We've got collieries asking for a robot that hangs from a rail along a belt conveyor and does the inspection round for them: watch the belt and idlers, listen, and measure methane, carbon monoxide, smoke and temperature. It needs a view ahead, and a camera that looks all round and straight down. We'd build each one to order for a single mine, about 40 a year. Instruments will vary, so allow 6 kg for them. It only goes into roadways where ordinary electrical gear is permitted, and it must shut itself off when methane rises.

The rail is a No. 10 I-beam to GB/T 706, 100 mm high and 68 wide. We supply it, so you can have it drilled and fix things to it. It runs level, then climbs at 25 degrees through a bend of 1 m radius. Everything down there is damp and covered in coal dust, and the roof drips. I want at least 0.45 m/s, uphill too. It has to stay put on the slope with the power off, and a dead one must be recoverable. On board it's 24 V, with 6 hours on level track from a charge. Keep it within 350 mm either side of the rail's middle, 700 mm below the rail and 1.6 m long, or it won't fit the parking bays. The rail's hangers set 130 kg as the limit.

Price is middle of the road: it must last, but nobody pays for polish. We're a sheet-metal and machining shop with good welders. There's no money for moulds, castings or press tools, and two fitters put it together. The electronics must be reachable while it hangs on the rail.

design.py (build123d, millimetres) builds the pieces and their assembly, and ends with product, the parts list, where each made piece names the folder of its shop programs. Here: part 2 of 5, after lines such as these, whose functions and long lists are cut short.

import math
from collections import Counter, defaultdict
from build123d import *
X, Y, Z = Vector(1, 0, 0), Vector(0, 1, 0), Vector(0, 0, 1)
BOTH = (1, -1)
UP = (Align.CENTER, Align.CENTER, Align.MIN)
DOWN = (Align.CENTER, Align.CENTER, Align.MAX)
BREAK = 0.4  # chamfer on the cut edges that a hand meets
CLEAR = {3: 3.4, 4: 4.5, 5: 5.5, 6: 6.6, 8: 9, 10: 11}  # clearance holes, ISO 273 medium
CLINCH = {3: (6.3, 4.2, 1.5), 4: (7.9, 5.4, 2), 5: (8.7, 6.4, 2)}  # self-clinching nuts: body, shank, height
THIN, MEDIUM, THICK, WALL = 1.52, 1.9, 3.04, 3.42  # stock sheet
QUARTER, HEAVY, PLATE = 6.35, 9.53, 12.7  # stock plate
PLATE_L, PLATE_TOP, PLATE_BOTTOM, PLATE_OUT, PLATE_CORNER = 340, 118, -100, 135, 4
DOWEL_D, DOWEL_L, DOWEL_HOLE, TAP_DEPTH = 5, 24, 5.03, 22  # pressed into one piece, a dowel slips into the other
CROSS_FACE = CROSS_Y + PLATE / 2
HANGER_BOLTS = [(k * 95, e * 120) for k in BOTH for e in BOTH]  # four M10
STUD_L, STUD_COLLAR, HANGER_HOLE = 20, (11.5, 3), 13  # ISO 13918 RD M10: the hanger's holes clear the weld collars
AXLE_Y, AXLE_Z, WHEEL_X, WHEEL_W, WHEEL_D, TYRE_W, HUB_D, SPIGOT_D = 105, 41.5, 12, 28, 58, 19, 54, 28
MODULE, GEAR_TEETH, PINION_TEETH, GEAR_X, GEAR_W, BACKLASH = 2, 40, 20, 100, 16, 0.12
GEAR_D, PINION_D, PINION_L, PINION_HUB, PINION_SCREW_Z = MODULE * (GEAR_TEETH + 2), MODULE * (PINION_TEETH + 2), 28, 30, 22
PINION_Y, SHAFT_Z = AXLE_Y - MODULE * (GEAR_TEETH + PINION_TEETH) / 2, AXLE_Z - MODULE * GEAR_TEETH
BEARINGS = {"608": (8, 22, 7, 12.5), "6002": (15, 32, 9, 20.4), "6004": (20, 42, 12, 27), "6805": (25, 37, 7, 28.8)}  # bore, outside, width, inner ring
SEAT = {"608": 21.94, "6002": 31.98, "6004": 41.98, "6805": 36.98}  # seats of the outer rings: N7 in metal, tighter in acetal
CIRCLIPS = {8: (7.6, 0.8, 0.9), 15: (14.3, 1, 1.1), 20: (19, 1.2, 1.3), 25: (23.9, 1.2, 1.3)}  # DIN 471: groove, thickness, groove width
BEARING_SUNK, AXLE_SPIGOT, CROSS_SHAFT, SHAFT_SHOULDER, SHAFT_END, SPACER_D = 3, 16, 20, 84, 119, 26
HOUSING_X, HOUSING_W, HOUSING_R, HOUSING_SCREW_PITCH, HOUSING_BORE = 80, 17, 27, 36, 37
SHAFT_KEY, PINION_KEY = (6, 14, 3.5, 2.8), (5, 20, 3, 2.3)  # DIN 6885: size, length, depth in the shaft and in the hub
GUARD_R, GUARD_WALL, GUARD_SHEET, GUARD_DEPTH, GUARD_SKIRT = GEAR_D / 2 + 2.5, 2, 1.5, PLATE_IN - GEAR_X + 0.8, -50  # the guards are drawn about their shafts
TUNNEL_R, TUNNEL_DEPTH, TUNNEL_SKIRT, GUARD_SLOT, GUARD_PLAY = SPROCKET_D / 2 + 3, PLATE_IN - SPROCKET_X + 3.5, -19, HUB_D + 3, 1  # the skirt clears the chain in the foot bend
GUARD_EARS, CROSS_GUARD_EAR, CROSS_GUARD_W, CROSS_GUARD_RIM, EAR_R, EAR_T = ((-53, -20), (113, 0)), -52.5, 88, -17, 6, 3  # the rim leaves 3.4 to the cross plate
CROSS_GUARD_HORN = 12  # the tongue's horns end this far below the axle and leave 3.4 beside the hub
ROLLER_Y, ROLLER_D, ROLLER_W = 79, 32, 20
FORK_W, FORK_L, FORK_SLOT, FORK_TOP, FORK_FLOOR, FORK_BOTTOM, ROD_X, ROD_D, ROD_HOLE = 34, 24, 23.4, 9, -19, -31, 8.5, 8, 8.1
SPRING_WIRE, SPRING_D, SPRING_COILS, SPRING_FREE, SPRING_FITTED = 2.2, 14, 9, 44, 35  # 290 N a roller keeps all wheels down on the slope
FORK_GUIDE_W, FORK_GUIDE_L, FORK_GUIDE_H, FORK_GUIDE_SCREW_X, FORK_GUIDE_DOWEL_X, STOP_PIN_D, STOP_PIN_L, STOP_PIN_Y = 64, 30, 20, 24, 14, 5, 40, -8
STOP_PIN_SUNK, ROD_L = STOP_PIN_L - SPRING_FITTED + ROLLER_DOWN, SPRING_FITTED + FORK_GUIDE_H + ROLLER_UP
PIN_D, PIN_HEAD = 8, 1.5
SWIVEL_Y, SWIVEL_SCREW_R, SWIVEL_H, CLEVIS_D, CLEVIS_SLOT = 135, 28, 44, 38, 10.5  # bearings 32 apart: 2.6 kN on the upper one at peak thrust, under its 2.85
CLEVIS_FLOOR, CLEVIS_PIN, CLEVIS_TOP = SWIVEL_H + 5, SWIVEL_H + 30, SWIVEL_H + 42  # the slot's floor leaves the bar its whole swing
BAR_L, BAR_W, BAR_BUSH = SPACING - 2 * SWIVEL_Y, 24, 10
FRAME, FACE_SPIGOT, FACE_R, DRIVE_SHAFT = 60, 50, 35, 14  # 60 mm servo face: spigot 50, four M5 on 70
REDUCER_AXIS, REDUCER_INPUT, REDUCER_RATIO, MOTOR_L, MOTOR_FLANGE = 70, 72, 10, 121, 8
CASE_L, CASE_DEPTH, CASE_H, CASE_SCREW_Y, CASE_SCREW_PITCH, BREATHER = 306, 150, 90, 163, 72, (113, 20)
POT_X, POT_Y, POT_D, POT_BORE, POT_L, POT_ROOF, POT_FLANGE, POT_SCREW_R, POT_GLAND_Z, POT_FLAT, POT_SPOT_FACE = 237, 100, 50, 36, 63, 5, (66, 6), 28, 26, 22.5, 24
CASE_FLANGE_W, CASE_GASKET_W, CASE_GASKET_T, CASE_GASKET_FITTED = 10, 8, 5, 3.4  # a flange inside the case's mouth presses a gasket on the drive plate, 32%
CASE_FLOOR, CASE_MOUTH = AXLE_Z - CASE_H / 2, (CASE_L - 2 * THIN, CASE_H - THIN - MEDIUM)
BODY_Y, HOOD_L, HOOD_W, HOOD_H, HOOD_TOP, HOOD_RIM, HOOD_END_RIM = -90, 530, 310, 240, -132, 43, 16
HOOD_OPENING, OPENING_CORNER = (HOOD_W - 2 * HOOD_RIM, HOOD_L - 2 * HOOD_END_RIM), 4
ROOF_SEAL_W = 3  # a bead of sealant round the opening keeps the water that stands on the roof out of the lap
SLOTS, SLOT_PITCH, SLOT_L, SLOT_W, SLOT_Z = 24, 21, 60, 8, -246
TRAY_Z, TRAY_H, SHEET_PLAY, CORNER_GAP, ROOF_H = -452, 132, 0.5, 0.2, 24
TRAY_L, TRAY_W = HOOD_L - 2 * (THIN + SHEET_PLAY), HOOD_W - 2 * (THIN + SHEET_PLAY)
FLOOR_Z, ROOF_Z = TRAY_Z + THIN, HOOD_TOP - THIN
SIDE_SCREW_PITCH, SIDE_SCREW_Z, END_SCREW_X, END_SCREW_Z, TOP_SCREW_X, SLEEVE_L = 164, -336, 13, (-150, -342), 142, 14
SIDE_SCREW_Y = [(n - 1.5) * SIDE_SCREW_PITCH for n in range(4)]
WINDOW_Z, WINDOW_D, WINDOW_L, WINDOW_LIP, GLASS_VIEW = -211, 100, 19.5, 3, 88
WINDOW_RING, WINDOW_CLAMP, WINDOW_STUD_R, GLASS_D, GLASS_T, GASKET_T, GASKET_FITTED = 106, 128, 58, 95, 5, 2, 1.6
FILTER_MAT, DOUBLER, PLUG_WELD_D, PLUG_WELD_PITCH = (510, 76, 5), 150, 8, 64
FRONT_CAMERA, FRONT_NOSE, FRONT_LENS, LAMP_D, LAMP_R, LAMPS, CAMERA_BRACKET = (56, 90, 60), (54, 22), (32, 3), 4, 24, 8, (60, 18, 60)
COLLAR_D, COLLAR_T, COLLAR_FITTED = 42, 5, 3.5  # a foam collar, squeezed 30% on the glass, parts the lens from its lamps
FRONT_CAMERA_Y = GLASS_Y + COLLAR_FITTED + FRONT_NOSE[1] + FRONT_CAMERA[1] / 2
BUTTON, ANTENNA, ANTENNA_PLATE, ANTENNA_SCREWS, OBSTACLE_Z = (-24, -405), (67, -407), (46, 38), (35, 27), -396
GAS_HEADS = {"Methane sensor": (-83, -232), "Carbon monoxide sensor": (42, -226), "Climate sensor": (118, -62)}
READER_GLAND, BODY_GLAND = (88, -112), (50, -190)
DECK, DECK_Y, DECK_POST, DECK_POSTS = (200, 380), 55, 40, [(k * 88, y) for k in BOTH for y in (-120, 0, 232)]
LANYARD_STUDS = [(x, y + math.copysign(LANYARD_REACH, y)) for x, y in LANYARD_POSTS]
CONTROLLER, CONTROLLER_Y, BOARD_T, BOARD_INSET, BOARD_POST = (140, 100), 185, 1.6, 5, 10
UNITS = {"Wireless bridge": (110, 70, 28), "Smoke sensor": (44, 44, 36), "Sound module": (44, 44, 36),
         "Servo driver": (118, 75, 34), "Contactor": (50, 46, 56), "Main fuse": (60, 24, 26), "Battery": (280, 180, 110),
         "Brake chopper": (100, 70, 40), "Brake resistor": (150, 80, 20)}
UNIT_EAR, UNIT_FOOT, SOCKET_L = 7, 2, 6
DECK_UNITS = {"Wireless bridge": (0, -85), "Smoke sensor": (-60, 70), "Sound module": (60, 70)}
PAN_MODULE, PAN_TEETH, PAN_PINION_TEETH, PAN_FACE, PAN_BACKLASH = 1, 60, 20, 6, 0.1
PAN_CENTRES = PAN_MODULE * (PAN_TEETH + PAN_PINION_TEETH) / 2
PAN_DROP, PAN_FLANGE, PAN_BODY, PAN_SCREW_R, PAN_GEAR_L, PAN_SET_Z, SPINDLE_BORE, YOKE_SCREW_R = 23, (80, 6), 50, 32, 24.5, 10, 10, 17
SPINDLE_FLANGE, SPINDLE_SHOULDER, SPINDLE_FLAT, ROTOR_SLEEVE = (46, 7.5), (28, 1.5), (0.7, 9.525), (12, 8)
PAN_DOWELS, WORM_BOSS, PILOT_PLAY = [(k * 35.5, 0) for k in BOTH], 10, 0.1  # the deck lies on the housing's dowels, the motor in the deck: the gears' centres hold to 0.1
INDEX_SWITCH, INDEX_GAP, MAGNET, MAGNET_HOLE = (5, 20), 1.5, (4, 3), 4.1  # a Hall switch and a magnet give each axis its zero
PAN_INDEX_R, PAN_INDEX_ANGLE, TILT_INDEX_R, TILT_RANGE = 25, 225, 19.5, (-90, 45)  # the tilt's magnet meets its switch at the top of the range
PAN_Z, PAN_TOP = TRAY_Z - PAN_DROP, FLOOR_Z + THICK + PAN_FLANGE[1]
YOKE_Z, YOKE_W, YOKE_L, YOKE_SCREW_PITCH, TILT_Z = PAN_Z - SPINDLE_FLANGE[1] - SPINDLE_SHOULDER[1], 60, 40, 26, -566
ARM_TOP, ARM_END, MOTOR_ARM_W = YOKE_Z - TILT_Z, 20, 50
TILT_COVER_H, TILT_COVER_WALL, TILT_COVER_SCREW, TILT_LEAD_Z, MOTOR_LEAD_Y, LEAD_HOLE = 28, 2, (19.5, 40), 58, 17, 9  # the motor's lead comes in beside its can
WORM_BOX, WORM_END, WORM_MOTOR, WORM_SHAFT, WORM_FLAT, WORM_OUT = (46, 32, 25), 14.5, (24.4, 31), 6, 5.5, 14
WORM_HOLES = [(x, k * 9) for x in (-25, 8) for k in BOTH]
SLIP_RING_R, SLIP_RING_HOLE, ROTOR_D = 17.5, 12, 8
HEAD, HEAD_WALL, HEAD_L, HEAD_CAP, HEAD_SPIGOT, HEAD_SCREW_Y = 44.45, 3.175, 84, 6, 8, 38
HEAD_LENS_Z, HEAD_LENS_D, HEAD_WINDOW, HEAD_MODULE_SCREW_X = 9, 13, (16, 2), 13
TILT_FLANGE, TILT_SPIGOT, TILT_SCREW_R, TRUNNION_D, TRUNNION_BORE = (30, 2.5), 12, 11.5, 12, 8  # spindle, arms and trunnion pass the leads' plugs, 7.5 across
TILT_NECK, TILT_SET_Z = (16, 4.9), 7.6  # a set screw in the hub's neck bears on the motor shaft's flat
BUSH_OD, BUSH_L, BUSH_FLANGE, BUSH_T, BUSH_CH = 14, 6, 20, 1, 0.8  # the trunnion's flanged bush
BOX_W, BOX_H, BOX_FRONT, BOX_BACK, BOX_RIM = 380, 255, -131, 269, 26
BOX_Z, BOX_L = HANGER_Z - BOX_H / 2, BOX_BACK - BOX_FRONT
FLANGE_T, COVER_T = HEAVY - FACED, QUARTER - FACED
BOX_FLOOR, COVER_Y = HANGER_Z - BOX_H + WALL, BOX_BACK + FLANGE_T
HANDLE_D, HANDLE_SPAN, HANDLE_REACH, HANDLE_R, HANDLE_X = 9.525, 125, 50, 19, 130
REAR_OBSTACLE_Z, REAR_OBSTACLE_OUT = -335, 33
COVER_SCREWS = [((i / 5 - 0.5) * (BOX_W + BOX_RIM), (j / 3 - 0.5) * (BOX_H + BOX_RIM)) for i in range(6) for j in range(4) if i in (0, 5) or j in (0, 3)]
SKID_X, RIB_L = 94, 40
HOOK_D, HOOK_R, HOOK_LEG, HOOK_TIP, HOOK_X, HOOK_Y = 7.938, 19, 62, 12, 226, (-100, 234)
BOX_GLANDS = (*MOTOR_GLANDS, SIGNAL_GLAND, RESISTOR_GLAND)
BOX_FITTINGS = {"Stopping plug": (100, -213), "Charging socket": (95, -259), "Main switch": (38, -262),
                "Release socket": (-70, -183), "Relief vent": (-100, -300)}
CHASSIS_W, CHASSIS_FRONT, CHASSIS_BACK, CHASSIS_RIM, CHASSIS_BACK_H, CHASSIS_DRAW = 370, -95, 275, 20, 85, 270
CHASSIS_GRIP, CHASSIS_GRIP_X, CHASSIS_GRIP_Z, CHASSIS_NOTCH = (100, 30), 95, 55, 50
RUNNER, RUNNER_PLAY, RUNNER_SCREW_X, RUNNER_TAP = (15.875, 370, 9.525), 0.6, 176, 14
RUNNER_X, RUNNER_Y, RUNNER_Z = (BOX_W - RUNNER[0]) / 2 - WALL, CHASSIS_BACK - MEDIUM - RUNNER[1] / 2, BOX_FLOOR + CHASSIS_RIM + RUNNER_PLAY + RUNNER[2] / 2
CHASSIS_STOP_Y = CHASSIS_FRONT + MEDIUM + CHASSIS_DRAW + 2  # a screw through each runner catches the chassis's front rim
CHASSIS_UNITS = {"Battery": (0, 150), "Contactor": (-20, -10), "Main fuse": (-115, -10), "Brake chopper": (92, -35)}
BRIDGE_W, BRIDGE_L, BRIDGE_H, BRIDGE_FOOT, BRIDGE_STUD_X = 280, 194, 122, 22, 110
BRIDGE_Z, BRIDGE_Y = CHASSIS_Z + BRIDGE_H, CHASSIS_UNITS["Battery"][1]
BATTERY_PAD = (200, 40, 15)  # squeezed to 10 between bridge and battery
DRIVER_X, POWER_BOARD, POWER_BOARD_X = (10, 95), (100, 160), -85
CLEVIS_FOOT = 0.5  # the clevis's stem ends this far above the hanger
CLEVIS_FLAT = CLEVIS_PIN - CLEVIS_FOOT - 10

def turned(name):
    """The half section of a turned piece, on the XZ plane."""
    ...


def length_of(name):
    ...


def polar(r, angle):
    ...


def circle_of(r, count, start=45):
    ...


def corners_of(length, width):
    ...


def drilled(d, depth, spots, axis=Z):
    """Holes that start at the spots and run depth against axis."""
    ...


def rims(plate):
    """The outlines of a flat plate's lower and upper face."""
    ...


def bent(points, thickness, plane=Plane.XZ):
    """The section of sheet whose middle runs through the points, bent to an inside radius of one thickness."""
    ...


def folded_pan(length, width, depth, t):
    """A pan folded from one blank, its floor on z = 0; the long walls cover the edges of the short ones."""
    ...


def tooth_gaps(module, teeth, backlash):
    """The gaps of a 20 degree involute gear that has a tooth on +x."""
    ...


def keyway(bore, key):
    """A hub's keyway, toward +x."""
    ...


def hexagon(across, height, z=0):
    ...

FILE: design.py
def make_pinion():
    with BuildPart() as pinion:
        revolve(turned("pinion"), Axis.Z)
        extrude(tooth_gaps(MODULE, PINION_TEETH, BACKLASH), GEAR_W, dir=Z, mode=Mode.SUBTRACT)
        extrude(keyway(DRIVE_SHAFT, PINION_KEY), PINION_L, mode=Mode.SUBTRACT)
        add(drilled(5, PINION_HUB / 2, [(0, PINION_HUB / 2, PINION_SCREW_Z)], Y), mode=Mode.SUBTRACT)
    return pinion.part


SHAFT_KEY_Z = [SHAFT_END + k * (GEAR_X + GEAR_W / 2 - 1) for k in BOTH]


def make_cross_shaft():
    with BuildPart() as shaft:
        revolve(turned("cross shaft"), Axis.Z)
        with BuildSketch(Plane.YZ.offset(CROSS_SHAFT / 2 - SHAFT_KEY[2])):
            with Locations(*[(0, z) for z in SHAFT_KEY_Z]):
                SlotOverall(SHAFT_KEY[1], SHAFT_KEY[0], rotation=90)
        extrude(amount=SHAFT_KEY[0], mode=Mode.SUBTRACT)
    return shaft.part


def make_shaft_spacer():
    with BuildPart() as spacer:
        revolve(turned("shaft spacer"), Axis.Z)
    return spacer.part


HOUSING_FOOT, HOUSING_SEAT = AXLE_Y - CROSS_FACE, HOUSING_X + HOUSING_W - SHAFT_SHOULDER


def make_bearing_block():
    with BuildPart() as block:
        with BuildSketch():
            Circle(HOUSING_R)
            Rectangle(HOUSING_FOOT, 2 * HOUSING_R, align=(Align.MIN, Align.CENTER))
        extrude(amount=HOUSING_W)
        with Locations((0, 0, HOUSING_W)):
            CounterBoreHole(HOUSING_BORE / 2, SEAT["6004"] / 2, HOUSING_SEAT)
        chamfer(block.edges().filter_by(GeomType.CIRCLE).group_by(Axis.Z)[-1].sort_by(SortBy.RADIUS)[0], 0.4)
        add(drilled(6, TAP_DEPTH, [(HOUSING_FOOT, k * HOUSING_SCREW_PITCH / 2, HOUSING_W / 2) for k in BOTH], X), mode=Mode.SUBTRACT)
        add(drilled(DOWEL_D, DOWEL_L / 2 + 2, [(HOUSING_FOOT, 0, HOUSING_W / 2)], X), mode=Mode.SUBTRACT)
    return block.part


def archway(r, skirt, reach=0):
    """Round over the origin and over a second centre at reach, with straight sides down to the skirt."""
    with BuildSketch() as section:
        with Locations((0, 0), (reach, 0)):
            Circle(r)
        if reach:
            Rectangle(reach, 2 * r, align=(Align.MIN, Align.CENTER))
        with Locations((-r, skirt)):
            Rectangle(2 * r + reach, -skirt, align=(Align.MIN, Align.MIN))
            Rectangle(2 * r + reach, 2 * r, align=(Align.MIN, Align.MAX), mode=Mode.SUBTRACT)
    return section.sketch


def make_right_gear_guard():
    """Covers wheel gear, pinion and sprocket. It stands on the side plate at z = 0, with the pinion at +x."""
    pinion = AXLE_Y - PINION_Y
    with BuildPart() as guard:
        extrude(archway(GUARD_R + GUARD_WALL, GUARD_SKIRT, pinion), GUARD_DEPTH + GUARD_SHEET)
        extrude(archway(TUNNEL_R + GUARD_WALL, TUNNEL_SKIRT), TUNNEL_DEPTH)
        with BuildSketch():
            SlotCenterPoint(Vector(*GUARD_EARS[0]) + X * EAR_R, GUARD_EARS[0], 2 * EAR_R)
            SlotCenterPoint(Vector(*GUARD_EARS[1]) - X * EAR_R, GUARD_EARS[1], 2 * EAR_R)
            with Locations(*GUARD_EARS):
                Circle(CLEAR[4] / 2 + 0.25, mode=Mode.SUBTRACT)
        extrude(amount=EAR_T)
        extrude(archway(GUARD_R, GUARD_SKIRT, pinion), GUARD_DEPTH, mode=Mode.SUBTRACT)
        extrude(Pos(0, 0, TUNNEL_DEPTH) * archway(TUNNEL_R, TUNNEL_SKIRT), TUNNEL_DEPTH - GUARD_DEPTH - GUARD_SHEET, dir=-Z, mode=Mode.SUBTRACT)
        extrude(archway(GUARD_SLOT / 2, GUARD_SKIRT), TUNNEL_DEPTH, mode=Mode.SUBTRACT)
        with Locations((GUARD_R, GUARD_SKIRT)):  # floor under the pinion
            Box(pinion, GUARD_WALL, GUARD_DEPTH, align=Align.MIN)
    return guard.part


def make_left_gear_guard():
    with BuildPart() as guard:
        add(mirror(make_right_gear_guard(), Plane.YZ, mode=Mode.PRIVATE))
    return guard.part


def make_cross_gear_guard():
    """Cups the cross gear from below; its tongue fills the slot of the guard above."""
    centres, outside = AXLE_Z - SHAFT_Z, GUARD_R + GUARD_WALL
    with BuildSketch() as cup:
        Circle(outside)
        Rectangle(CROSS_GUARD_W, 2 * outside, mode=Mode.INTERSECT)
    with BuildPart() as guard:
        extrude(cup.sketch, GUARD_DEPTH)
        with BuildSketch():
            SlotCenterPoint((0, CROSS_GUARD_EAR + EAR_R), (0, CROSS_GUARD_EAR), 2 * EAR_R)
            with Locations((0, CROSS_GUARD_EAR)):
                Circle(CLEAR[4] / 2 + 0.25, mode=Mode.SUBTRACT)
        extrude(amount=EAR_T)
        with BuildSketch():
            Circle(GUARD_R)
            with Locations((0, CROSS_GUARD_RIM)):
                Rectangle(2 * outside, 2 * outside, align=(Align.CENTER, Align.MIN))
        extrude(amount=GUARD_DEPTH, mode=Mode.SUBTRACT)
        with BuildSketch(Plane.XY.offset(GUARD_DEPTH)):
            add(cup.sketch)
            with Locations((0, centres + GUARD_SKIRT - GUARD_PLAY)):
                Rectangle(2 * outside, outside, align=(Align.CENTER, Align.MIN), mode=Mode.SUBTRACT)
            Rectangle(CROSS_GUARD_W, centres + GUARD_SKIRT - GUARD_PLAY, align=(Align.CENTER, Align.MIN))
            Rectangle(GUARD_SLOT - 2 * GUARD_PLAY, centres - CROSS_GUARD_HORN, align=(Align.CENTER, Align.MIN))
            with Locations((0, centres)):  # the tongue follows the wheel gear's hub
                Circle(GUARD_SLOT / 2, mode=Mode.SUBTRACT)
            Circle(SPACER_D / 2 + GUARD_PLAY, mode=Mode.SUBTRACT)
        extrude(amount=GUARD_SHEET)
    return guard.part


# ---- Pressure rollers and coupling
def make_pressure_roller():
    with BuildPart() as roller:
        revolve(turned("pressure roller"), Axis.Z)
    return roller.part


def make_pin():
    with BuildPart() as pin:
        revolve(turned("pin"), Axis.Z)
    return pin.part


def make_fork():
    with BuildPart() as fork:
        with Locations((0, 0, FORK_BOTTOM)):
            Box(FORK_W, FORK_L, FORK_TOP - FORK_BOTTOM, align=UP)
        with Locations((0, 0, FORK_FLOOR)):
            Box(FORK_SLOT, FORK_L, FORK_TOP - FORK_FLOOR, align=UP, mode=Mode.SUBTRACT)
        add(drilled(PIN_D, FORK_W, [(FORK_W / 2, 0, 0)], X), mode=Mode.SUBTRACT)
        add(drilled(6, FORK_FLOOR - FORK_BOTTOM, [(k * ROD_X, 0, FORK_FLOOR) for k in BOTH]), mode=Mode.SUBTRACT)
    return fork.part


def make_fork_guide():
    """Its face at -y is dowelled and bolted to a cross plate."""
    back = CROSS_FACE - ROLLER_Y
    with BuildPart() as guide:
        with Locations((0, back + FORK_GUIDE_L / 2, 0)):
            Box(FORK_GUIDE_W, FORK_GUIDE_L, FORK_GUIDE_H, align=DOWN)
        with GridLocations(2 * ROD_X, 0, 2, 1):
            Hole(ROD_HOLE / 2)
        with Locations((0, STOP_PIN_Y)):
            Hole(STOP_PIN_D / 2, STOP_PIN_SUNK)
        for d, depth, x in ((6, TAP_DEPTH, FORK_GUIDE_SCREW_X), (DOWEL_D, DOWEL_L / 2 + 2, FORK_GUIDE_DOWEL_X)):
            add(drilled(d, depth, [(k * x, back, -FORK_GUIDE_H / 2) for k in BOTH], -Y), mode=Mode.SUBTRACT)
    return guide.part


def make_spring():
    with BuildPart() as spring:
        Cylinder(SPRING_D / 2, SPRING_FITTED, align=UP)
        Hole(SPRING_D / 2 - SPRING_WIRE)
    return spring.part


def make_swivel_housing():
    with BuildPart() as housing:
        revolve(turned("swivel housing"), Axis.Z)
        with Locations(*circle_of(SWIVEL_SCREW_R, 4)):
            Hole(CLEAR[5] / 2)
    return housing.part


def make_clevis():
    floor = CLEVIS_FLOOR - CLEVIS_FOOT
    with BuildPart() as clevis:
        revolve(turned("clevis"), Axis.Z)
        with Locations((0, 0, floor)):
            Box(CLEVIS_SLOT, CLEVIS_D, CLEVIS_TOP, align=UP, mode=Mode.SUBTRACT)
        with Locations(*[(k * (FORK_W + CLEVIS_D) / 2, 0, CLEVIS_FLAT) for k in BOTH]):  # flats for the pin's head and circlip
            Box(CLEVIS_D, CLEVIS_D, CLEVIS_TOP, align=UP, mode=Mode.SUBTRACT)
        add(drilled(PIN_D, FORK_W, [(FORK_W / 2, 0, CLEVIS_PIN - CLEVIS_FOOT)], X), mode=Mode.SUBTRACT)
    return clevis.part


def make_coupling_bar():
    with BuildPart() as bar:
        with BuildSketch():
            SlotCenterToCenter(BAR_L, BAR_W)
        extrude(amount=HEAVY)
        chamfer(rims(bar), BREAK)
        with GridLocations(BAR_L, 0, 2, 1):
            Hole(BAR_BUSH / 2)
    return bar.part


# ---- Side case; x runs along the rail and z out from the side plate
def make_case_wall():
    x, z = (CASE_L - THIN) / 2, CASE_DEPTH - THIN / 2
    with BuildPart() as wall:
        extrude(bent([(-PLATE_L / 2, THIN / 2), (-x, THIN / 2), (-x, z), (x, z), (x, THIN / 2), (PLATE_L / 2, THIN / 2)], THIN), CASE_H / 2, both=True)
        add(drilled(CLEAR[4], THIN, [(a, b, THIN) for a, b in corners_of(2 * CASE_SCREW_Y, CASE_SCREW_PITCH)]), mode=Mode.SUBTRACT)
        add(drilled(12.3, THIN, [(CASE_L / 2, BREATHER[1], BREATHER[0])], X), mode=Mode.SUBTRACT)
    return wall.part


def case_plate(thickness, pot):
    with BuildPart() as plate:
        with BuildSketch() as outline:
            Rectangle(CASE_L - 2 * THIN, CASE_DEPTH - THIN, align=(Align.CENTER, Align.MIN))
            fillet(outline.vertices().group_by(Axis.Y)[-1], THIN)
            if pot:
                with Locations((POT_Y, POT_X - PLATE_OUT)):
                    Circle(20.5 / 2, mode=Mode.SUBTRACT)
        extrude(amount=thickness)
    return plate.part


def make_case_top():
    return case_plate(THIN, False)


def make_case_floor():
    return case_plate(MEDIUM, True)


def make_case_flange():
    """Seam-welded into the case's mouth, so far in that the gasket has its squeeze when the case seats on the plate."""
    with BuildPart() as flange:
        with BuildSketch():
            Rectangle(*CASE_MOUTH)
            RectangleRounded(*(side - 2 * CASE_FLANGE_W for side in CASE_MOUTH), 3, mode=Mode.SUBTRACT)
        extrude(amount=MEDIUM)
    return flange.part


def make_case_gasket():
    """Closed-cell EPDM foam, in one piece."""
    with BuildPart() as gasket:
        with BuildSketch():
            RectangleRounded(*(side - CASE_FLANGE_W + CASE_GASKET_W for side in CASE_MOUTH), 3)
            RectangleRounded(*(side - CASE_FLANGE_W - CASE_GASKET_W for side in CASE_MOUTH), 3, mode=Mode.SUBTRACT)
        extrude(amount=CASE_GASKET_T)
    return gasket.part


def make_terminal_pot():
    """The motor cable enters at +x and ends on the feed-through in the pot's roof."""
    z = POT_L - POT_GLAND_Z
    with BuildPart() as pot:
        revolve(turned("terminal pot"), Axis.Z)
        add(drilled(POT_SPOT_FACE, POT_D / 2 - POT_FLAT, [(POT_D / 2, 0, z)], X), mode=Mode.SUBTRACT)  # spot face under the gland
        add(drilled(16, POT_D / 2, [(POT_D / 2, 0, z)], X), mode=Mode.SUBTRACT)
        add(drilled(4, POT_FLANGE[1], [(a, b, POT_FLANGE[1]) for a, b in circle_of(POT_SCREW_R, 4)]), mode=Mode.SUBTRACT)
    return pot.part


def make_pot_cover():
    with BuildPart() as cover:
        Cylinder(POT_FLANGE[0] / 2 + 1, THICK, align=UP)
        with Locations(*circle_of(POT_SCREW_R, 4)):
            Hole(CLEAR[4] / 2)
    return cover.part


# ---- Sensor body
def side_screws(out):
    """Screws through the hood's walls, as (spot, axis), out from the tray's or roof's outer face."""
    x, y = TRAY_W / 2 + out, TRAY_L / 2 + out
    lower = [((k * x, along, SIDE_SCREW_Z), k * X) for k in BOTH for along in SIDE_SCREW_Y]
    upper, low_ends = ([((k * END_SCREW_X, e * y, z), e * Y) for e in BOTH for k in BOTH] for z in END_SCREW_Z)
    return upper, lower + low_ends


def lifted(spot, z):
    """A spot of the body, measured from the level z."""
    return spot[0], spot[1], spot[2] - z


WINDOW_STUDS = [(x, WINDOW_Z + z) for x, z in circle_of(WINDOW_STUD_R, 4)]
ROOF_BOLTS = [(x, y - BODY_Y) for x, y in HANGER_BOLTS]
BRACKET_STUDS = [(x, FRONT_CAMERA_Y + y) for x, y in corners_of(CAMERA_BRACKET[0] + CAMERA_BRACKET[1] + 4, CAMERA_BRACKET[2] - 20)]


def make_hood():
    """Folded from one blank; its top lies on z = 0."""
    with BuildPart() as hood:
        add(folded_pan(HOOD_L, HOOD_W, HOOD_H, THIN), rotation=(0, 180, 0))
        with BuildSketch():
            RectangleRounded(*HOOD_OPENING, OPENING_CORNER)
            with GridLocations(2 * TOP_SCREW_X, 0, 2, 1):
                Circle(CLEAR[5] / 2)
        extrude(amount=-THIN, mode=Mode.SUBTRACT)
        with BuildSketch(Plane.YZ):
            with Locations((0, SLOT_Z - HOOD_TOP)):
                with GridLocations(SLOT_PITCH, 0, SLOTS, 1):
                    SlotOverall(SLOT_L, SLOT_W, rotation=90)
        extrude(amount=HOOD_W, both=True, mode=Mode.SUBTRACT)
        for screws in side_screws(THIN + SHEET_PLAY):
            add([hole for spot, axis in screws for hole in drilled(CLEAR[5] + 0.5, THIN, [lifted(spot, HOOD_TOP)], axis)], mode=Mode.SUBTRACT)
        add(drilled(WINDOW_D, THIN, [(0, -HOOD_L / 2, WINDOW_Z - HOOD_TOP)], -Y), mode=Mode.SUBTRACT)
        add(drilled(4, THIN, [(x, -HOOD_L / 2, z - HOOD_TOP) for x, z in WINDOW_STUDS], -Y), mode=Mode.SUBTRACT)
        add(drilled(16.3, THIN, [(BODY_GLAND[0], HOOD_L / 2, BODY_GLAND[1] - HOOD_TOP)], Y), mode=Mode.SUBTRACT)
    return hood.part


def make_roof():
    """The body's frame: it hangs from the trolley and carries the hood. Its top lies on z = 0."""
    with BuildPart() as roof:
        add(folded_pan(TRAY_L, TRAY_W, ROOF_H, MEDIUM), rotation=(0, 180, 0))
        with BuildSketch():
            with Locations(*ROOF_BOLTS):
                Circle(CLEAR[10] / 2)
            with GridLocations(2 * TOP_SCREW_X, 0, 2, 1):
                Circle(CLINCH[5][1] / 2)
            with Locations(*BRACKET_STUDS, *LANYARD_STUDS):
                Circle(4 / 2)
            with Locations(READER_GLAND):
                Circle(12.3 / 2)
        extrude(amount=-MEDIUM, mode=Mode.SUBTRACT)
        add([hole for spot, axis in side_screws(0)[0] for hole in drilled(CLINCH[5][1], MEDIUM, [lifted(spot, ROOF_Z)], axis)], mode=Mode.SUBTRACT)
    return roof.part


def make_roof_seal():
    """Polyurethane, gunned onto the primed roof against the hood's edge and struck off flush with its top."""
    with BuildPart() as seal:
        with BuildSketch():
            RectangleRounded(*HOOD_OPENING, OPENING_CORNER)
            offset(amount=-ROOF_SEAL_W, mode=Mode.SUBTRACT)
        extrude(amount=THIN)
    return seal.part


def antenna_screws():
    return [(ANTENNA[0] + y, ANTENNA[1] + z) for y, z in corners_of(*ANTENNA_SCREWS)]


def make_tray():
    with BuildPart() as tray:
        add(folded_pan(TRAY_L, TRAY_W, TRAY_H, THIN))
        with BuildSketch():
            Circle(PAN_BODY / 2 + 0.4)
            with Locations(*circle_of(PAN_SCREW_R, 4), *DECK_POSTS):
                Circle(CLEAR[4] / 2)
            with Locations(*GAS_HEADS.values()):
                Circle(20.3 / 2)
        extrude(amount=THIN, mode=Mode.SUBTRACT)
        add([hole for spot, axis in side_screws(0)[1] for hole in drilled(CLINCH[5][1], THIN, [lifted(spot, TRAY_Z)], axis)], mode=Mode.SUBTRACT)
        for d, spots in ((22.3, [BUTTON]), (26, [ANTENNA]), (CLINCH[3][1], antenna_screws())):
            add(drilled(d, THIN, [(TRAY_W / 2, y, z - TRAY_Z) for y, z in spots], X), mode=Mode.SUBTRACT)
        add(drilled(30.3, THIN, [(0, -TRAY_L / 2, OBSTACLE_Z - TRAY_Z)], -Y), mode=Mode.SUBTRACT)
    return tray.part


def make_hanger_pad():
    with BuildPart() as pad:
        revolve(turned("hanger pad"), Axis.Z)
    return pad.part


def make_screw_sleeve():
    with BuildPart() as sleeve:
        revolve(turned("screw sleeve"), Axis.Z)
    return sleeve.part


def make_window_ring():
    with BuildPart() as ring:
        revolve(turned("window ring"), Axis.Z)
    return ring.part


def make_window_spacer():
    """The clamp seats on four of these, which set the gasket's squeeze."""
    with BuildPart() as spacer:
        revolve(turned("window spacer"), Axis.Z)
    return spacer.part


def make_window_gasket():
    with BuildPart() as gasket:
        Cylinder(WINDOW_RING / 2, GASKET_T, align=UP)
        Hole(GLASS_VIEW / 2)
    return gasket.part


def make_window_clamp():
    with BuildPart() as clamp:
        Cylinder(WINDOW_CLAMP / 2, THIN, align=UP)
        Hole(GLASS_VIEW / 2)
        with Locations(*circle_of(WINDOW_STUD_R, 4)):
            Hole(CLEAR[4] / 2)
    return clamp.part


def make_lens_collar():
    """Black foam; it is so wide that what the glass's outer face throws back from the lamps falls on it too."""
    with BuildPart() as collar:
        Cylinder(COLLAR_D / 2, COLLAR_T, align=UP)
        Hole(FRONT_LENS[0] / 2)
    return collar.part

def make_filter_mat():
    """Coarse open-cell foam behind the slots: it stops spray and grit, and lets gas, smoke, fine dust and sound through."""
    with BuildPart() as mat:
        Box(*FILTER_MAT, align=UP)
    return mat.part


def make_floor_doubler():
    """Plug-welded into the tray; it spreads a knock on the camera head."""
    with BuildPart() as doubler:
        with BuildSketch():
            RectangleRounded(DOUBLER, DOUBLER, 10)
        extrude(amount=THICK)
        Hole(PAN_BODY / 2 + 0.4)
        with Locations(*circle_of(PAN_SCREW_R, 4)):
            Hole(CLEAR[4] / 2 + 0.25)
        with GridLocations(PLUG_WELD_PITCH, PLUG_WELD_PITCH, 3, 3):
            Hole(PLUG_WELD_D / 2)
    return doubler.part


def hat(span, height, foot, length, t, plane=Plane.XZ):
    """A hat section standing on z = 0; span is over its legs."""
    x, z = (span - t) / 2, height - t / 2
    with BuildPart() as piece:
        extrude(bent([(-span / 2 - foot, t / 2), (-x, t / 2), (-x, z), (x, z), (x, t / 2), (span / 2 + foot, t / 2)], t, plane), length / 2, both=True)
    return piece.part


BRACKET_H = ROOF_Z - MEDIUM - WINDOW_Z - FRONT_CAMERA[2] / 2
FRONT_CAMERA_SCREWS = [(0, e * 18) for e in BOTH]


def make_camera_bracket():
    with BuildPart() as bracket:
        add(hat(CAMERA_BRACKET[0], BRACKET_H, *CAMERA_BRACKET[1:], THIN))
        with Locations(*[(x, y - FRONT_CAMERA_Y) for x, y in BRACKET_STUDS], *FRONT_CAMERA_SCREWS):
            Hole(CLEAR[4] / 2)
    return bracket.part


def make_antenna_plate():
    with BuildPart() as plate:
        with BuildSketch():
            RectangleRounded(*ANTENNA_PLATE, 2)
        extrude(amount=THICK)
        Hole(16.3 / 2)
        with GridLocations(*ANTENNA_SCREWS, 2, 2):
            Hole(CLEAR[3] / 2)
    return plate.part


def unit_holes(name, at, across=False):
    """The two fixing holes of a cased unit that stands at a place, lengthwise along x or across."""
    reach = UNITS[name][0] / 2 + UNIT_EAR
    return [(at[0] + k * reach * (not across), at[1] + k * reach * across) for k in BOTH]


def board_holes(size, at=(0, 0)):
    return [(at[0] + x, at[1] + y) for x, y in corners_of(size[0] - 2 * BOARD_INSET, size[1] - 2 * BOARD_INSET)]


PAN_MOTOR_HOLES = [(y, PAN_CENTRES - x) for x, y in WORM_HOLES]
SLIP_RING_SCREWS = circle_of(SLIP_RING_R, 3, -90)
PAN_INDEX = polar(PAN_INDEX_R, math.radians(PAN_INDEX_ANGLE))


def make_deck():
    """Carries the pan motor, the slip ring and the electronics above the tray's floor."""
    with BuildPart() as deck:
        with BuildSketch():
            with Locations((0, DECK_Y)):
                RectangleRounded(*DECK, 6)
        extrude(amount=THIN)
        for d, spots in ((CLEAR[4], DECK_POSTS), (CLEAR[3], PAN_MOTOR_HOLES), (SLIP_RING_HOLE, [(0, 0)]),
                         (WORM_BOSS + PILOT_PLAY, [(0, PAN_CENTRES)]), (DOWEL_D + PILOT_PLAY, PAN_DOWELS), (CLINCH[5][1], [PAN_INDEX]),
                         (CLINCH[3][1], SLIP_RING_SCREWS + board_holes(CONTROLLER, (0, CONTROLLER_Y))),
                         (CLINCH[4][1], [spot for name, at in DECK_UNITS.items() for spot in unit_holes(name, at, name != "Wireless bridge")])):
            with Locations(*spots):
                Hole(d / 2)
    return deck.part


def circuit_board(size):
    with BuildPart() as board:
        Box(*size, BOARD_T, align=UP)
        with Locations(*board_holes(size)):
            Hole(3.2 / 2)
    return board.part


def make_controller_board():
    return circuit_board(CONTROLLER)


def make_power_board():
    return circuit_board(POWER_BOARD)


# ---- Pan and tilt head
def make_pan_housing():
    with BuildPart() as housing:
        revolve(turned("pan housing"), Axis.Z)
        with Locations(*circle_of(PAN_SCREW_R, 4)):
            Hole(4 / 2)
        with Locations(*PAN_DOWELS):
            Hole(DOWEL_D / 2)
    return housing.part


SPINDLE_FLAT_X, SPINDLE_FLAT_Z = BEARINGS["6805"][0] / 2 - SPINDLE_FLAT[0], PAN_TOP + PAN_SET_Z - YOKE_Z


def make_pan_spindle():
    """The gear's set screw bears on its flat; a soft sleeve in its top turns the slip ring's rotor."""
    with BuildPart() as spindle:
        revolve(turned("pan spindle"), Axis.Z)
        add(drilled(4, SPINDLE_FLANGE[1], [(x, y, SPINDLE_FLANGE[1]) for x, y in circle_of(YOKE_SCREW_R, 4)]), mode=Mode.SUBTRACT)
        add(drilled(*ROTOR_SLEEVE, [(0, 0, length_of("pan spindle"))]), mode=Mode.SUBTRACT)
        with Locations((-SPINDLE_FLAT_X, 0, SPINDLE_FLAT_Z)):
            Box(PAN_BODY, PAN_BODY, SPINDLE_FLAT[1], align=(Align.MAX, Align.CENTER, Align.CENTER), mode=Mode.SUBTRACT)
    return spindle.part


def make_pan_gear():
    with BuildPart() as gear:
        revolve(turned("pan gear"), Axis.Z)
        extrude(Pos(0, 0, PAN_GEAR_L - PAN_FACE) * tooth_gaps(PAN_MODULE, PAN_TEETH, PAN_BACKLASH), PAN_FACE, dir=Z, mode=Mode.SUBTRACT)
        add(drilled(5, 19, [(0, 19, PAN_SET_Z)], Y), mode=Mode.SUBTRACT)
        add(drilled(MAGNET_HOLE, MAGNET[1], [(PAN_INDEX[1], -PAN_INDEX[0], PAN_GEAR_L)]), mode=Mode.SUBTRACT)
    return gear.part


PAN_PINION_SET_Z = PAN_FACE + 3


def make_pan_pinion():
    with BuildPart() as pinion:
        revolve(turned("pan pinion"), Axis.Z)
        extrude(tooth_gaps(PAN_MODULE, PAN_PINION_TEETH, PAN_BACKLASH), PAN_FACE, dir=Z, mode=Mode.SUBTRACT)
        add(drilled(3, 8, [(8, 0, PAN_PINION_SET_Z)], X), mode=Mode.SUBTRACT)
    return pinion.part


YOKE_TAP = 10


def make_yoke():
    with BuildPart() as yoke:
        Box(YOKE_W, YOKE_L, PLATE, align=DOWN)
        Hole(SPINDLE_BORE / 2)
        with Locations(*circle_of(YOKE_SCREW_R, 4)):
            Hole(CLEAR[4] / 2)
        for k in BOTH:
            add(drilled(4, YOKE_TAP, [(k * YOKE_W / 2, e * YOKE_SCREW_PITCH / 2, -PLATE / 2) for e in BOTH], k * X), mode=Mode.SUBTRACT)
    return yoke.part


ARM_SCREWS = [(e * YOKE_SCREW_PITCH / 2, ARM_TOP - PLATE / 2) for e in BOTH]
TILT_MOTOR_HOLES = [(y, -x) for x, y in WORM_HOLES]
TILT_COVER_SCREWS = [(k * TILT_COVER_SCREW[0], TILT_COVER_SCREW[1]) for k in BOTH]


def make_bush_arm():
    with BuildPart() as arm:
        with BuildSketch():
            Circle(ARM_END)
            Rectangle(YOKE_L, ARM_TOP, align=(Align.CENTER, Align.MIN))
        extrude(amount=THICK)
        Hole(BUSH_OD / 2)
        with Locations(*ARM_SCREWS):
            Hole(CLEAR[4] / 2)
        with Locations((0, TILT_LEAD_Z)):
            Hole(LEAD_HOLE / 2)
    return arm.part


def motor_arm_outline(inset=0):
    with BuildSketch() as outline:
        with Locations((0, (ARM_TOP - ARM_END) / 2)):
            RectangleRounded(MOTOR_ARM_W - 2 * inset, ARM_TOP + ARM_END - 2 * inset, 6 - inset)
    return outline.sketch


def make_motor_arm():
    with BuildPart() as arm:
        extrude(motor_arm_outline(), THICK)
        for d, spots in ((11, [(0, 0)]), (CLEAR[4], ARM_SCREWS), (CLEAR[3], TILT_MOTOR_HOLES), (3, TILT_COVER_SCREWS), (LEAD_HOLE, [(MOTOR_LEAD_Y, TILT_LEAD_Z)]),
                         (INDEX_SWITCH[0], [(-TILT_INDEX_R, 0)])):
            with Locations(*spots):
                Hole(d / 2)
    return arm.part


def make_tilt_cover():
    with BuildPart() as cover:
        extrude(motor_arm_outline(), TILT_COVER_H)
        fillet(cover.edges().group_by(Axis.Z)[-1], 2.5)
        extrude(motor_arm_outline(TILT_COVER_WALL), TILT_COVER_H - TILT_COVER_WALL, mode=Mode.SUBTRACT)
        with Locations(*TILT_COVER_SCREWS):
            Cylinder(4.2, TILT_COVER_H - 1, align=UP)
        with Locations(*[(x, y, TILT_COVER_H) for x, y in TILT_COVER_SCREWS]):
            CounterBoreHole(3.6 / 2, 6.2 / 2, 1)
    return cover.part


TILT_SCREWS = circle_of(TILT_SCREW_R, 3, 90)
TILT_MAGNET = Vector(-HEAD / 2, *polar(TILT_INDEX_R, math.radians(TILT_RANGE[1])))


def make_camera_case():
    """Square tube along y; the tilt axis is x."""
    with BuildPart() as case:
        Box(HEAD, HEAD_L, HEAD)
        Box(HEAD - 2 * HEAD_WALL, HEAD_L, HEAD - 2 * HEAD_WALL, mode=Mode.SUBTRACT)
        add(drilled(TILT_SPIGOT, HEAD, [(HEAD / 2, 0, 0)], X), mode=Mode.SUBTRACT)
        add(drilled(3, HEAD, [(HEAD / 2, y, z) for y, z in TILT_SCREWS], X), mode=Mode.SUBTRACT)
        add(drilled(MAGNET_HOLE, HEAD_WALL, [TILT_MAGNET], -X), mode=Mode.SUBTRACT)
        with Locations((0, -HEAD_SCREW_Y)):
            Hole(CLEAR[3] / 2)
        add(drilled(CLEAR[3], HEAD, [(HEAD / 2, HEAD_SCREW_Y, 0)], X), mode=Mode.SUBTRACT)  # the back's screws are reached under the tray
    return case.part


CAP_SPIGOT_W, CAP_TAP = HEAD - 2 * HEAD_WALL - 0.4, 7.5


def head_cap(front):
    """The spigot points to -z; the front cap is bored for both lenses."""
    with BuildPart() as cap:
        Box(HEAD, HEAD, HEAD_CAP, align=UP)
        with BuildSketch():
            RectangleRounded(CAP_SPIGOT_W, CAP_SPIGOT_W, 2)
        extrude(amount=-HEAD_SPIGOT)
        for k in BOTH:
            add(drilled(3, CAP_TAP, [(k * CAP_SPIGOT_W / 2, 0, HEAD_SCREW_Y - HEAD_L / 2)], k * X), mode=Mode.SUBTRACT)
        if front:
            with Locations(*[(0, k * HEAD_LENS_Z, HEAD_CAP) for k in BOTH]):
                CounterBoreHole(HEAD_LENS_D / 2, HEAD_WINDOW[0] / 2, HEAD_WINDOW[1])
            with Locations(*HEAD_MODULE_SCREWS):
                Hole(CLEAR[3] / 2)
    return cap.part


HEAD_MODULE_SCREWS = [(k * HEAD_MODULE_SCREW_X, k * HEAD_MODULE_SCREW_X) for k in BOTH]


def make_camera_front():
    return head_cap(True)


def make_camera_back():
    return head_cap(False)


def make_tilt_hub():
    with BuildPart() as hub:
        revolve(turned("tilt hub"), Axis.Z)
        with BuildSketch():  # the motor shaft's section, its flat toward -y
            Circle(WORM_SHAFT / 2 + 0.02)
            with Locations((0, WORM_SHAFT / 2 - WORM_FLAT - 0.02)):
                Rectangle(WORM_SHAFT, WORM_SHAFT, align=(Align.CENTER, Align.MAX), mode=Mode.SUBTRACT)
        extrude(amount=length_of("tilt hub"), mode=Mode.SUBTRACT)
        add(drilled(3, TILT_NECK[0] / 2, [(0, -TILT_NECK[0] / 2, TILT_SET_Z)], -Y), mode=Mode.SUBTRACT)
        with Locations(*TILT_SCREWS):
            Hole(CLEAR[3] / 2)
    return hub.part


def make_trunnion():
    with BuildPart() as trunnion:
        revolve(turned("trunnion"), Axis.Z)
        with Locations(*TILT_SCREWS):
            Hole(CLEAR[3] / 2)
    return trunnion.part


# ---- Battery box; like the side cases it is dust-tight, not flameproof, and a vent keeps pressure from building up in it
def make_box_shell():
    """Floor and sides; the top lies between the sides, and the front closes the end."""
    x = (BOX_W - WALL) / 2
    with BuildPart() as shell:
        extrude(bent([(-x, BOX_H), (-x, WALL / 2), (x, WALL / 2), (x, BOX_H)], WALL), (BOX_L - WALL) / 2, both=True)
    return shell.part


def make_box_top():
    with BuildPart() as top:
        Box(BOX_W - 2 * WALL, BOX_L - WALL, WALL, align=UP)
    return top.part


def make_box_front():
    with BuildPart() as front:
        with BuildSketch() as outline:
            Rectangle(BOX_W, BOX_H)
            fillet(outline.vertices().group_by(Axis.Y)[0], 2 * WALL)
        extrude(amount=WALL)
        chamfer(front.edges().group_by(Axis.Z)[-1], BREAK)
        for d, spots in ((16.3, BOX_GLANDS), (20.3, BOX_FITTINGS.values())):
            with Locations(*[(x, z - BOX_Z) for x, z in spots]):
                Hole(d / 2)
    return front.part


def box_plate():
    with BuildSketch() as outline:
        RectangleRounded(BOX_W + 2 * BOX_RIM, BOX_H + 2 * BOX_RIM, 3)
    return outline.sketch


def make_box_flange():
    with BuildPart() as flange:
        with BuildSketch():
            add(box_plate())
            RectangleRounded(BOX_W - 2 * WALL, BOX_H - 2 * WALL, WALL, mode=Mode.SUBTRACT)
        extrude(amount=FLANGE_T)
        chamfer(rims(flange) + flange.faces().sort_by(Axis.Z)[-1].inner_wires()[0].edges(), BREAK)
        with Locations(*COVER_SCREWS):
            Hole(6 / 2)
    return flange.part


def make_box_cover():
    """Its faced side is on top."""
    with BuildPart() as cover:
        extrude(box_plate(), COVER_T)
        chamfer(rims(cover), BREAK)
        with Locations(*COVER_SCREWS):
            Hole(CLEAR[6] / 2)
        with Locations((0, REAR_OBSTACLE_Z - BOX_Z)):
            Hole(30.3 / 2)
    return cover.part


def make_cover_handle():
    with BuildPart() as handle:
        with BuildLine(Plane.XZ) as path:
            FilletPolyline((-HANDLE_SPAN / 2, 0), (-HANDLE_SPAN / 2, HANDLE_REACH), (HANDLE_SPAN / 2, HANDLE_REACH), (HANDLE_SPAN / 2, 0), radius=HANDLE_R)
        with BuildSketch():
            with Locations((-HANDLE_SPAN / 2, 0)):
                Circle(HANDLE_D / 2)
        sweep(path=path.line)
    return handle.part


def make_runner():
    """Holds the chassis down by its rim; the chassis is screwed to its end. Turned over, it serves the other side."""
    x = RUNNER_SCREW_X - RUNNER_X
    with BuildPart() as runner:
        Box(*RUNNER)
        add(drilled(4, RUNNER_TAP, [(x, RUNNER[1] / 2, 0)], Y), mode=Mode.SUBTRACT)
        with Locations((x, CHASSIS_STOP_Y - RUNNER_Y)):
            Hole(4 / 2)
    return runner.part


def make_box_rib():
    with BuildPart() as rib:
        with BuildSketch():
            Polygon((0, 0), (BOX_RIM, 0), (BOX_RIM, 4), (4, RIB_L), (0, RIB_L), align=None)
        extrude(amount=WALL)
    return rib.part


def make_skid():
    """Stiffens the floor and stands the box level with its flange."""
    with BuildPart() as skid:
        Box(BOX_L, BOX_RIM, QUARTER, align=UP)
        chamfer(rims(skid), BREAK)
    return skid.part


def make_hook():
    """Four of them lift the box alone."""
    with BuildPart() as hook:
        with BuildLine(Plane.XZ) as path:
            Line((-HOOK_LEG, 0), (0, 0))
            JernArc((0, 0), (1, 0), HOOK_R, -180)
            Line((0, -2 * HOOK_R), (-HOOK_TIP, -2 * HOOK_R))
        with BuildSketch(Plane.YZ.offset(-HOOK_LEG)):
            Circle(HOOK_D / 2)
        sweep(path=path.line)
    return hook.part


BRIDGE_STUDS = [(x, BRIDGE_Y + y) for x, y in corners_of(2 * BRIDGE_STUD_X, BRIDGE_L + BRIDGE_FOOT + 3)]
CHASSIS_UNIT_STUDS = [spot for name, at in CHASSIS_UNITS.items() for spot in unit_holes(name, at)]


def make_chassis():
    """A drawer that slides on the box's floor, under the runners; its tall back wall has two grip holes, and a notch for the rear sensor."""
    with BuildPart() as chassis:
        with Locations((0, (CHASSIS_FRONT + CHASSIS_BACK) / 2)):
            add(folded_pan(CHASSIS_BACK - CHASSIS_FRONT, CHASSIS_W, CHASSIS_RIM, MEDIUM))
        with BuildSketch(Plane.XZ.offset(-CHASSIS_BACK)):
            with Locations((0, CHASSIS_RIM)):
                Rectangle(CHASSIS_W - 2 * (MEDIUM + CORNER_GAP), CHASSIS_BACK_H - CHASSIS_RIM, align=(Align.CENTER, Align.MIN))
                Rectangle(CHASSIS_NOTCH, CHASSIS_BACK_H, align=(Align.CENTER, Align.MIN), mode=Mode.SUBTRACT)
            with Locations(*[(k * CHASSIS_GRIP_X, CHASSIS_GRIP_Z) for k in BOTH]):
                SlotOverall(*CHASSIS_GRIP, mode=Mode.SUBTRACT)
            with Locations(*[(k * RUNNER_SCREW_X, RUNNER_Z - BOX_FLOOR) for k in BOTH]):
                Circle(5 / 2, mode=Mode.SUBTRACT)
        extrude(amount=MEDIUM)
        add(drilled(4, MEDIUM, [(x, y, MEDIUM) for x, y in BRIDGE_STUDS + CHASSIS_UNIT_STUDS]), mode=Mode.SUBTRACT)
    return chassis.part


def make_battery_pad():
    with BuildPart() as pad:
        Box(*BATTERY_PAD, align=UP)
    return pad.part


DRIVER_SCREWS = [spot for x in DRIVER_X for spot in unit_holes("Servo driver", (x, 0), True)]


def make_battery_bridge():
    """Parts the battery from the drivers and the power board, which stand on it."""
    with BuildPart() as bridge:
        add(hat(BRIDGE_L, BRIDGE_H, BRIDGE_FOOT, BRIDGE_W, MEDIUM, Plane.YZ))
        for d, spots in ((CLEAR[4] + 0.5, [(x, y - BRIDGE_Y) for x, y in BRIDGE_STUDS]), (CLINCH[4][1], DRIVER_SCREWS), (CLINCH[3][1], board_holes(POWER_BOARD, (POWER_BOARD_X, 0)))):
            with Locations(*spots):
                Hole(d / 2)
    return bridge.part


# ---- Standard parts
CAP_HEADS = {3: (5.5, 3, 2.5), 4: (7, 4, 3), 5: (8.5, 5, 4), 6: (10, 6, 5)}  # ISO 4762: head, height, key
BUTTON_HEADS = {3: (5.7, 1.65, 2), 4: (7.6, 2.2, 2.5), 5: (9.5, 2.75, 3)}  # ISO 7380
NUTS = {4: (7, 3.2), 5: (8, 4.7), 8: (13, 6.8), 10: (16, 8.4), 12: (18, 10.8)}  # ISO 4032
LOCK_NUTS = {4: 5, 5: 6.2, 10: 11.4, 12: 14.4}  # ISO 7040, over the nylon insert
BOLT_HEADS = {8: 5.3, 10: 6.4}  # ISO 4017
WASHERS = {8: (8.4, 16, 1.6), 10: (10.5, 20, 2), 12: (13, 24, 2.5)}  # ISO 7089
SHOULDER_SCREWS = {8: (6, 11, 13, 5.5, 4), 10: (8, 13, 16, 7, 5)}  # ISO 7379: thread, its length, head, height, key
LOCKNUT_H, ENTRY_L = 3.5, 9
GAS_THREAD, OBSTACLE_THREAD, BUTTON_THREAD, ANTENNA_THREAD, FITTING_THREAD = 14, 45, 40, 14, 26  # how far each reaches in behind its shoulder
FEED_THROUGH_THREAD, FEED_THROUGH_D, FEED_THROUGH_L, WORM_ENCODER = 12, 22, 8, 7  # a low bushing, whose terminals lie above the pot's gland
GLANDS = {12: (15, 19, 5), 16: (20, 23, 9.4)}  # across flats, height, bore


def stack(*steps, z=0):
    """Round steps (diameter, length) one on another, from z up."""
    with BuildPart() as part:
        for d, length in steps:
            with Locations((0, 0, z)):
                Cylinder(d / 2, length, align=UP)
            z += length
    return part.part


def ring(inside, outside, height, z=0):
    with BuildPart() as part:
        add(stack((outside, height), z=z))
        Hole(inside / 2)
    return part.part


def make_cap_screw(d, length):
    head, height, key = CAP_HEADS[d]
    with BuildPart() as screw:
        add(stack((d, length), (head, height), z=-length))
        add(hexagon(key, height, 0.45 * height), mode=Mode.SUBTRACT)
    return screw.part


def make_button_screw(d, length):
    head, height, key = BUTTON_HEADS[d]
    with BuildPart() as screw:
        with BuildSketch(Plane.XZ):
            with BuildLine():
                Polyline((0.4 * d, height), (0, height), (0, -length), (d / 2, -length), (d / 2, 0), (head / 2, 0), (head / 2, 0.15 * height))
                RadiusArc((head / 2, 0.15 * height), (0.4 * d, height), -0.6 * head)
            make_face()
        revolve(axis=Axis.Z)
        add(hexagon(key, height, 0.35 * height), mode=Mode.SUBTRACT)
    return screw.part


def make_countersunk_screw(d, length):
    with BuildPart() as screw:
        with BuildSketch(Plane.XZ):
            Polygon((0, 0), (0, -length), (d / 2, -length), (d / 2, -0.62 * d), (1.12 * d, 0), align=None)
        revolve(axis=Axis.Z)
        add(hexagon(2.5, 1.5, -1.5), mode=Mode.SUBTRACT)
    return screw.part


def make_set_screw(d, length):
    with BuildPart() as screw:
        Cylinder(d / 2, length, align=DOWN)
        chamfer(screw.edges().group_by(Axis.Z)[0], 0.12 * d)
        add(hexagon(d / 2, d / 2, -d / 2), mode=Mode.SUBTRACT)
    return screw.part


def make_bolt(d, length):
    with BuildPart() as bolt:
        add(hexagon(NUTS[d][0], BOLT_HEADS[d]))
        Cylinder(d / 2, length, align=DOWN)
    return bolt.part


def make_nut(d):
    with BuildPart() as nut:
        add(hexagon(*NUTS[d]))
        if d in LOCK_NUTS:
            Cylinder(0.47 * NUTS[d][0], LOCK_NUTS[d], align=UP)
            chamfer(nut.edges().group_by(Axis.Z)[-1], 0.06 * NUTS[d][0])
        Hole(d / 2)
    return nut.part


def make_locknut(d):
    with BuildPart() as nut:
        add(hexagon({12: 15, 16: 20, 20: 24, 22: 27, 30: 36}[d], LOCKNUT_H))
        Hole(d / 2)
    return nut.part


def make_washer(d):
    return ring(*WASHERS[d])


def make_clinch_nut(d):
    body, shank, height = CLINCH[d]
    with BuildPart() as nut:
        add(stack((shank, 0.9), (body, height), z=-0.9))
        Hole(d / 2)
    return nut.part


def make_stud(d, length):
    with BuildPart() as stud:
        Cylinder(d / 2, length, align=UP)
        chamfer(stud.edges().group_by(Axis.Z)[-1], 0.1 * d)
    return stud.part


def make_weld_stud():
    """As welded, with the collar at its foot."""
    with BuildPart() as stud:
        add([make_stud(10, STUD_L), stack(STUD_COLLAR)])
    return stud.part


def make_dowel(d, length):
    with BuildPart() as dowel:
        Cylinder(d / 2, length, align=UP)
        chamfer(dowel.edges().filter_by(GeomType.CIRCLE), 0.1 * d)
    return dowel.part


def make_board_post():
    return ring(3, CLINCH[3][1], BOARD_POST)


POST_THREAD, POST_FLATS, POST_TAP = 4, 7, 10


def make_deck_post():
    with BuildPart() as standoff:
        Cylinder(0.59 * POST_FLATS, DECK_POST, align=UP)
        chamfer(standoff.edges().filter_by(GeomType.CIRCLE), 0.08 * POST_FLATS)  # turned ends, which cut the hexagon's corners
        with BuildSketch():
            RegularPolygon(POST_FLATS / 2, 6, major_radius=False, rotation=30)
        extrude(amount=DECK_POST, mode=Mode.INTERSECT)
        with Locations((0, 0, 0), (0, 0, DECK_POST - POST_TAP)):
            Cylinder(POST_THREAD / 2, POST_TAP, align=UP, mode=Mode.SUBTRACT)
    return standoff.part


def make_shoulder_screw(d, length):
    thread, reach, head, height, key = SHOULDER_SCREWS[d]
    with BuildPart() as screw:
        add(stack((thread, reach), (d - 0.04, length), (head, height), z=-reach))
        add(hexagon(key, height, length + 0.4 * height), mode=Mode.SUBTRACT)
    return screw.part


def make_bearing_ring(name, outer):
    bore, outside, width, inner = BEARINGS[name]
    with BuildPart() as race:
        add(ring(inner + 0.2, outside, width) if outer else ring(bore, inner, width))
        chamfer(race.edges().filter_by(GeomType.CIRCLE).group_by(SortBy.RADIUS)[-1 if outer else 0], 0.3)
    return race.part


def make_circlip(d):
    inner, thickness, _ = CIRCLIPS[d]
    width = 0.09 * d + 0.8
    lugs = [(k * 0.2 * d, -math.sqrt((inner / 2 + 0.8 * width) ** 2 - (0.2 * d) ** 2)) for k in BOTH]
    with BuildPart() as clip:
        with BuildSketch():
            with Locations((0, 0.2 * width)):
                Circle(inner / 2 + 0.8 * width)
            with Locations(*lugs):
                Circle(0.75 * width)
                Circle(0.35 * width, mode=Mode.SUBTRACT)
            Circle(inner / 2, mode=Mode.SUBTRACT)
            Rectangle(0.12 * d, d, align=(Align.CENTER, Align.MAX), mode=Mode.SUBTRACT)
        extrude(amount=thickness)
    return clip.part


def make_key(key):
    with BuildPart() as bar:
        with BuildSketch():
            SlotOverall(key[1], key[0])
        extrude(amount=key[0])
    return bar.part


def make_bar_bush():
    return ring(PIN_D + 0.02, BAR_BUSH, HEAVY)


def make_tilt_bush():
    with BuildPart() as bush:
        with Locations((0, 0, BUSH_T - BUSH_L)):
            Cylinder(BUSH_OD / 2, BUSH_L, align=UP)
        chamfer(bush.edges().filter_by(GeomType.CIRCLE).sort_by(Axis.Z)[0], BUSH_CH, BUSH_CH * math.tan(math.radians(30)), reference=bush.faces().filter_by(GeomType.CYLINDER)[0])
        Cylinder(BUSH_FLANGE / 2, BUSH_T, align=UP)
        Cylinder(TRUNNION_D / 2, 3 * BUSH_L, mode=Mode.SUBTRACT)
        rims = bush.edges().filter_by(GeomType.CIRCLE)
        chamfer(rims.group_by(Axis.Z)[-1].sort_by(SortBy.RADIUS)[0], 0.3 * BUSH_T)
        fillet(rims.group_by(Axis.Z)[-1].sort_by(SortBy.RADIUS)[-1], 0.2 * BUSH_T)
    return bush.part


def make_gland(d):
    across, height, bore = GLANDS[d]
    with BuildPart() as gland:
        add(stack((d, ENTRY_L), (across - 2, height), z=-ENTRY_L))
        fillet(gland.edges().group_by(Axis.Z)[-1], 0.2 * across)
        add([hexagon(across, 4.5), hexagon(across, 0.35 * height, 7)])
        Hole(bore / 2)
    return gland.part


def make_o_ring(bore, cord):
    with BuildPart() as seal:
        Torus((bore + cord) / 2, cord / 2)
    return seal.part


def make_lead_liner():
    """Drawn as it is bought; the trunnion squeezes it. It is slit to go round the lead, which lies loose in it."""
    return ring(3.2, TRUNNION_BORE + 0.2, length_of("trunnion"))


def make_grommet(hole, wall, bore):
    with BuildPart() as grommet:
        add(stack((hole, wall), (hole + 4, 1.5), z=-wall))
        with Locations((0, 0, -wall)):
            Cone(hole / 2 - 0.5, hole / 2 + 0.7, 2, align=DOWN)  # the lip that is pushed through
        Hole(bore / 2)
    return grommet.part


# ---- Drive unit
def make_reducer():
    """Right-angle planetary reducer; the output points to -z and the motor bolts on at +x."""
    with BuildPart() as case:
        with BuildSketch():
            RectangleRounded(FRAME, FRAME, 3)
        extrude(amount=12)
        add(stack((FACE_SPIGOT - 0.03, 5), (FRAME - 2, REDUCER_AXIS), z=-5))
        with Locations((0, 0, REDUCER_AXIS)):
            Box(FRAME, FRAME, FRAME)
        inlet = Plane((REDUCER_INPUT, 0, REDUCER_AXIS), x_dir=Y, z_dir=X)
        add(drilled(FRAME - 4, REDUCER_INPUT, [inlet.origin], X))
        with BuildSketch(inlet):
            RectangleRounded(FRAME, FRAME, 3)
        extrude(amount=-12)
        add(drilled(17.2, REDUCER_AXIS + 18, [(0, 0, -5)], -Z) + drilled(5, 10, circle_of(FACE_R, 4), -Z), mode=Mode.SUBTRACT)
        add(drilled(24.2, REDUCER_INPUT - 7, [inlet.origin], X) + drilled(FACE_SPIGOT, 4, [inlet.origin], X), mode=Mode.SUBTRACT)
        add(drilled(5, 11, [inlet.from_local_coords(spot) for spot in circle_of(FACE_R, 4)], X), mode=Mode.SUBTRACT)
    return case.part


OUTPUT_TIP = GEAR_X - PLATE_OUT
PINION_KEY_Z = OUTPUT_TIP + 13


def make_reducer_output():
    with BuildPart() as shaft:
        add(stack((DRIVE_SHAFT - 0.02, PINION_L), (17, REDUCER_AXIS + 12.9 - OUTPUT_TIP - PINION_L), z=OUTPUT_TIP))
        with BuildSketch(Plane.YZ.offset(DRIVE_SHAFT / 2 - PINION_KEY[2])):
            with Locations((0, PINION_KEY_Z)):
                SlotOverall(PINION_KEY[1], PINION_KEY[0], rotation=90)
        extrude(amount=PINION_KEY[0], mode=Mode.SUBTRACT)
    return shaft.part


def make_reducer_input():
    """The keyed hollow shaft that takes the motor's, in the motor's coordinates."""
    with BuildPart() as hub:
        add(stack((24, REDUCER_INPUT - 8.8 - 5), z=5))
        add(stack((DRIVE_SHAFT + 0.02, MOTOR_SHAFT_L)), mode=Mode.SUBTRACT)
        extrude(keyway(DRIVE_SHAFT, PINION_KEY), MOTOR_SHAFT_L, mode=Mode.SUBTRACT)
    return hub.part


MOTOR_STATOR_L, MOTOR_BRAKE_L, MOTOR_SHAFT_L, MOTOR_PLUG = 70, 30, 30, (15, 26, 24)


def motor_body(length, z):
    with BuildPart() as body:
        with BuildSketch(Plane.XY.offset(z)):
            RegularPolygon(FRAME / 2, 8, major_radius=False, rotation=22.5)
        extrude(amount=-length)
    return body.part


def make_motor_stator():
    with BuildPart() as motor:
        with BuildSketch():
            RectangleRounded(FRAME, FRAME, 3)
            with Locations(*circle_of(FACE_R, 4)):
                Circle(CLEAR[5] / 2, mode=Mode.SUBTRACT)
        extrude(amount=-MOTOR_FLANGE)
        add([motor_body(MOTOR_STATOR_L - MOTOR_FLANGE, -MOTOR_FLANGE), stack((FACE_SPIGOT - 0.03, 3))])
        Hole(DRIVE_SHAFT / 2 + 0.04)
        add(stack((33, 48), z=-62), mode=Mode.SUBTRACT)
    return motor.part


def make_motor_brake():
    with BuildPart() as brake:
        add(motor_body(MOTOR_BRAKE_L, -MOTOR_STATOR_L))
        with Locations((FRAME / 2 + MOTOR_PLUG[0] / 2, 0, REDUCER_INPUT - PINION_Y - POT_Y - 10)):
            Box(*MOTOR_PLUG)  # sockets for power, brake and encoder
        Hole(DRIVE_SHAFT / 2 + 0.04)
        add(stack((46, 6), z=-MOTOR_STATOR_L - 12), mode=Mode.SUBTRACT)
    return brake.part
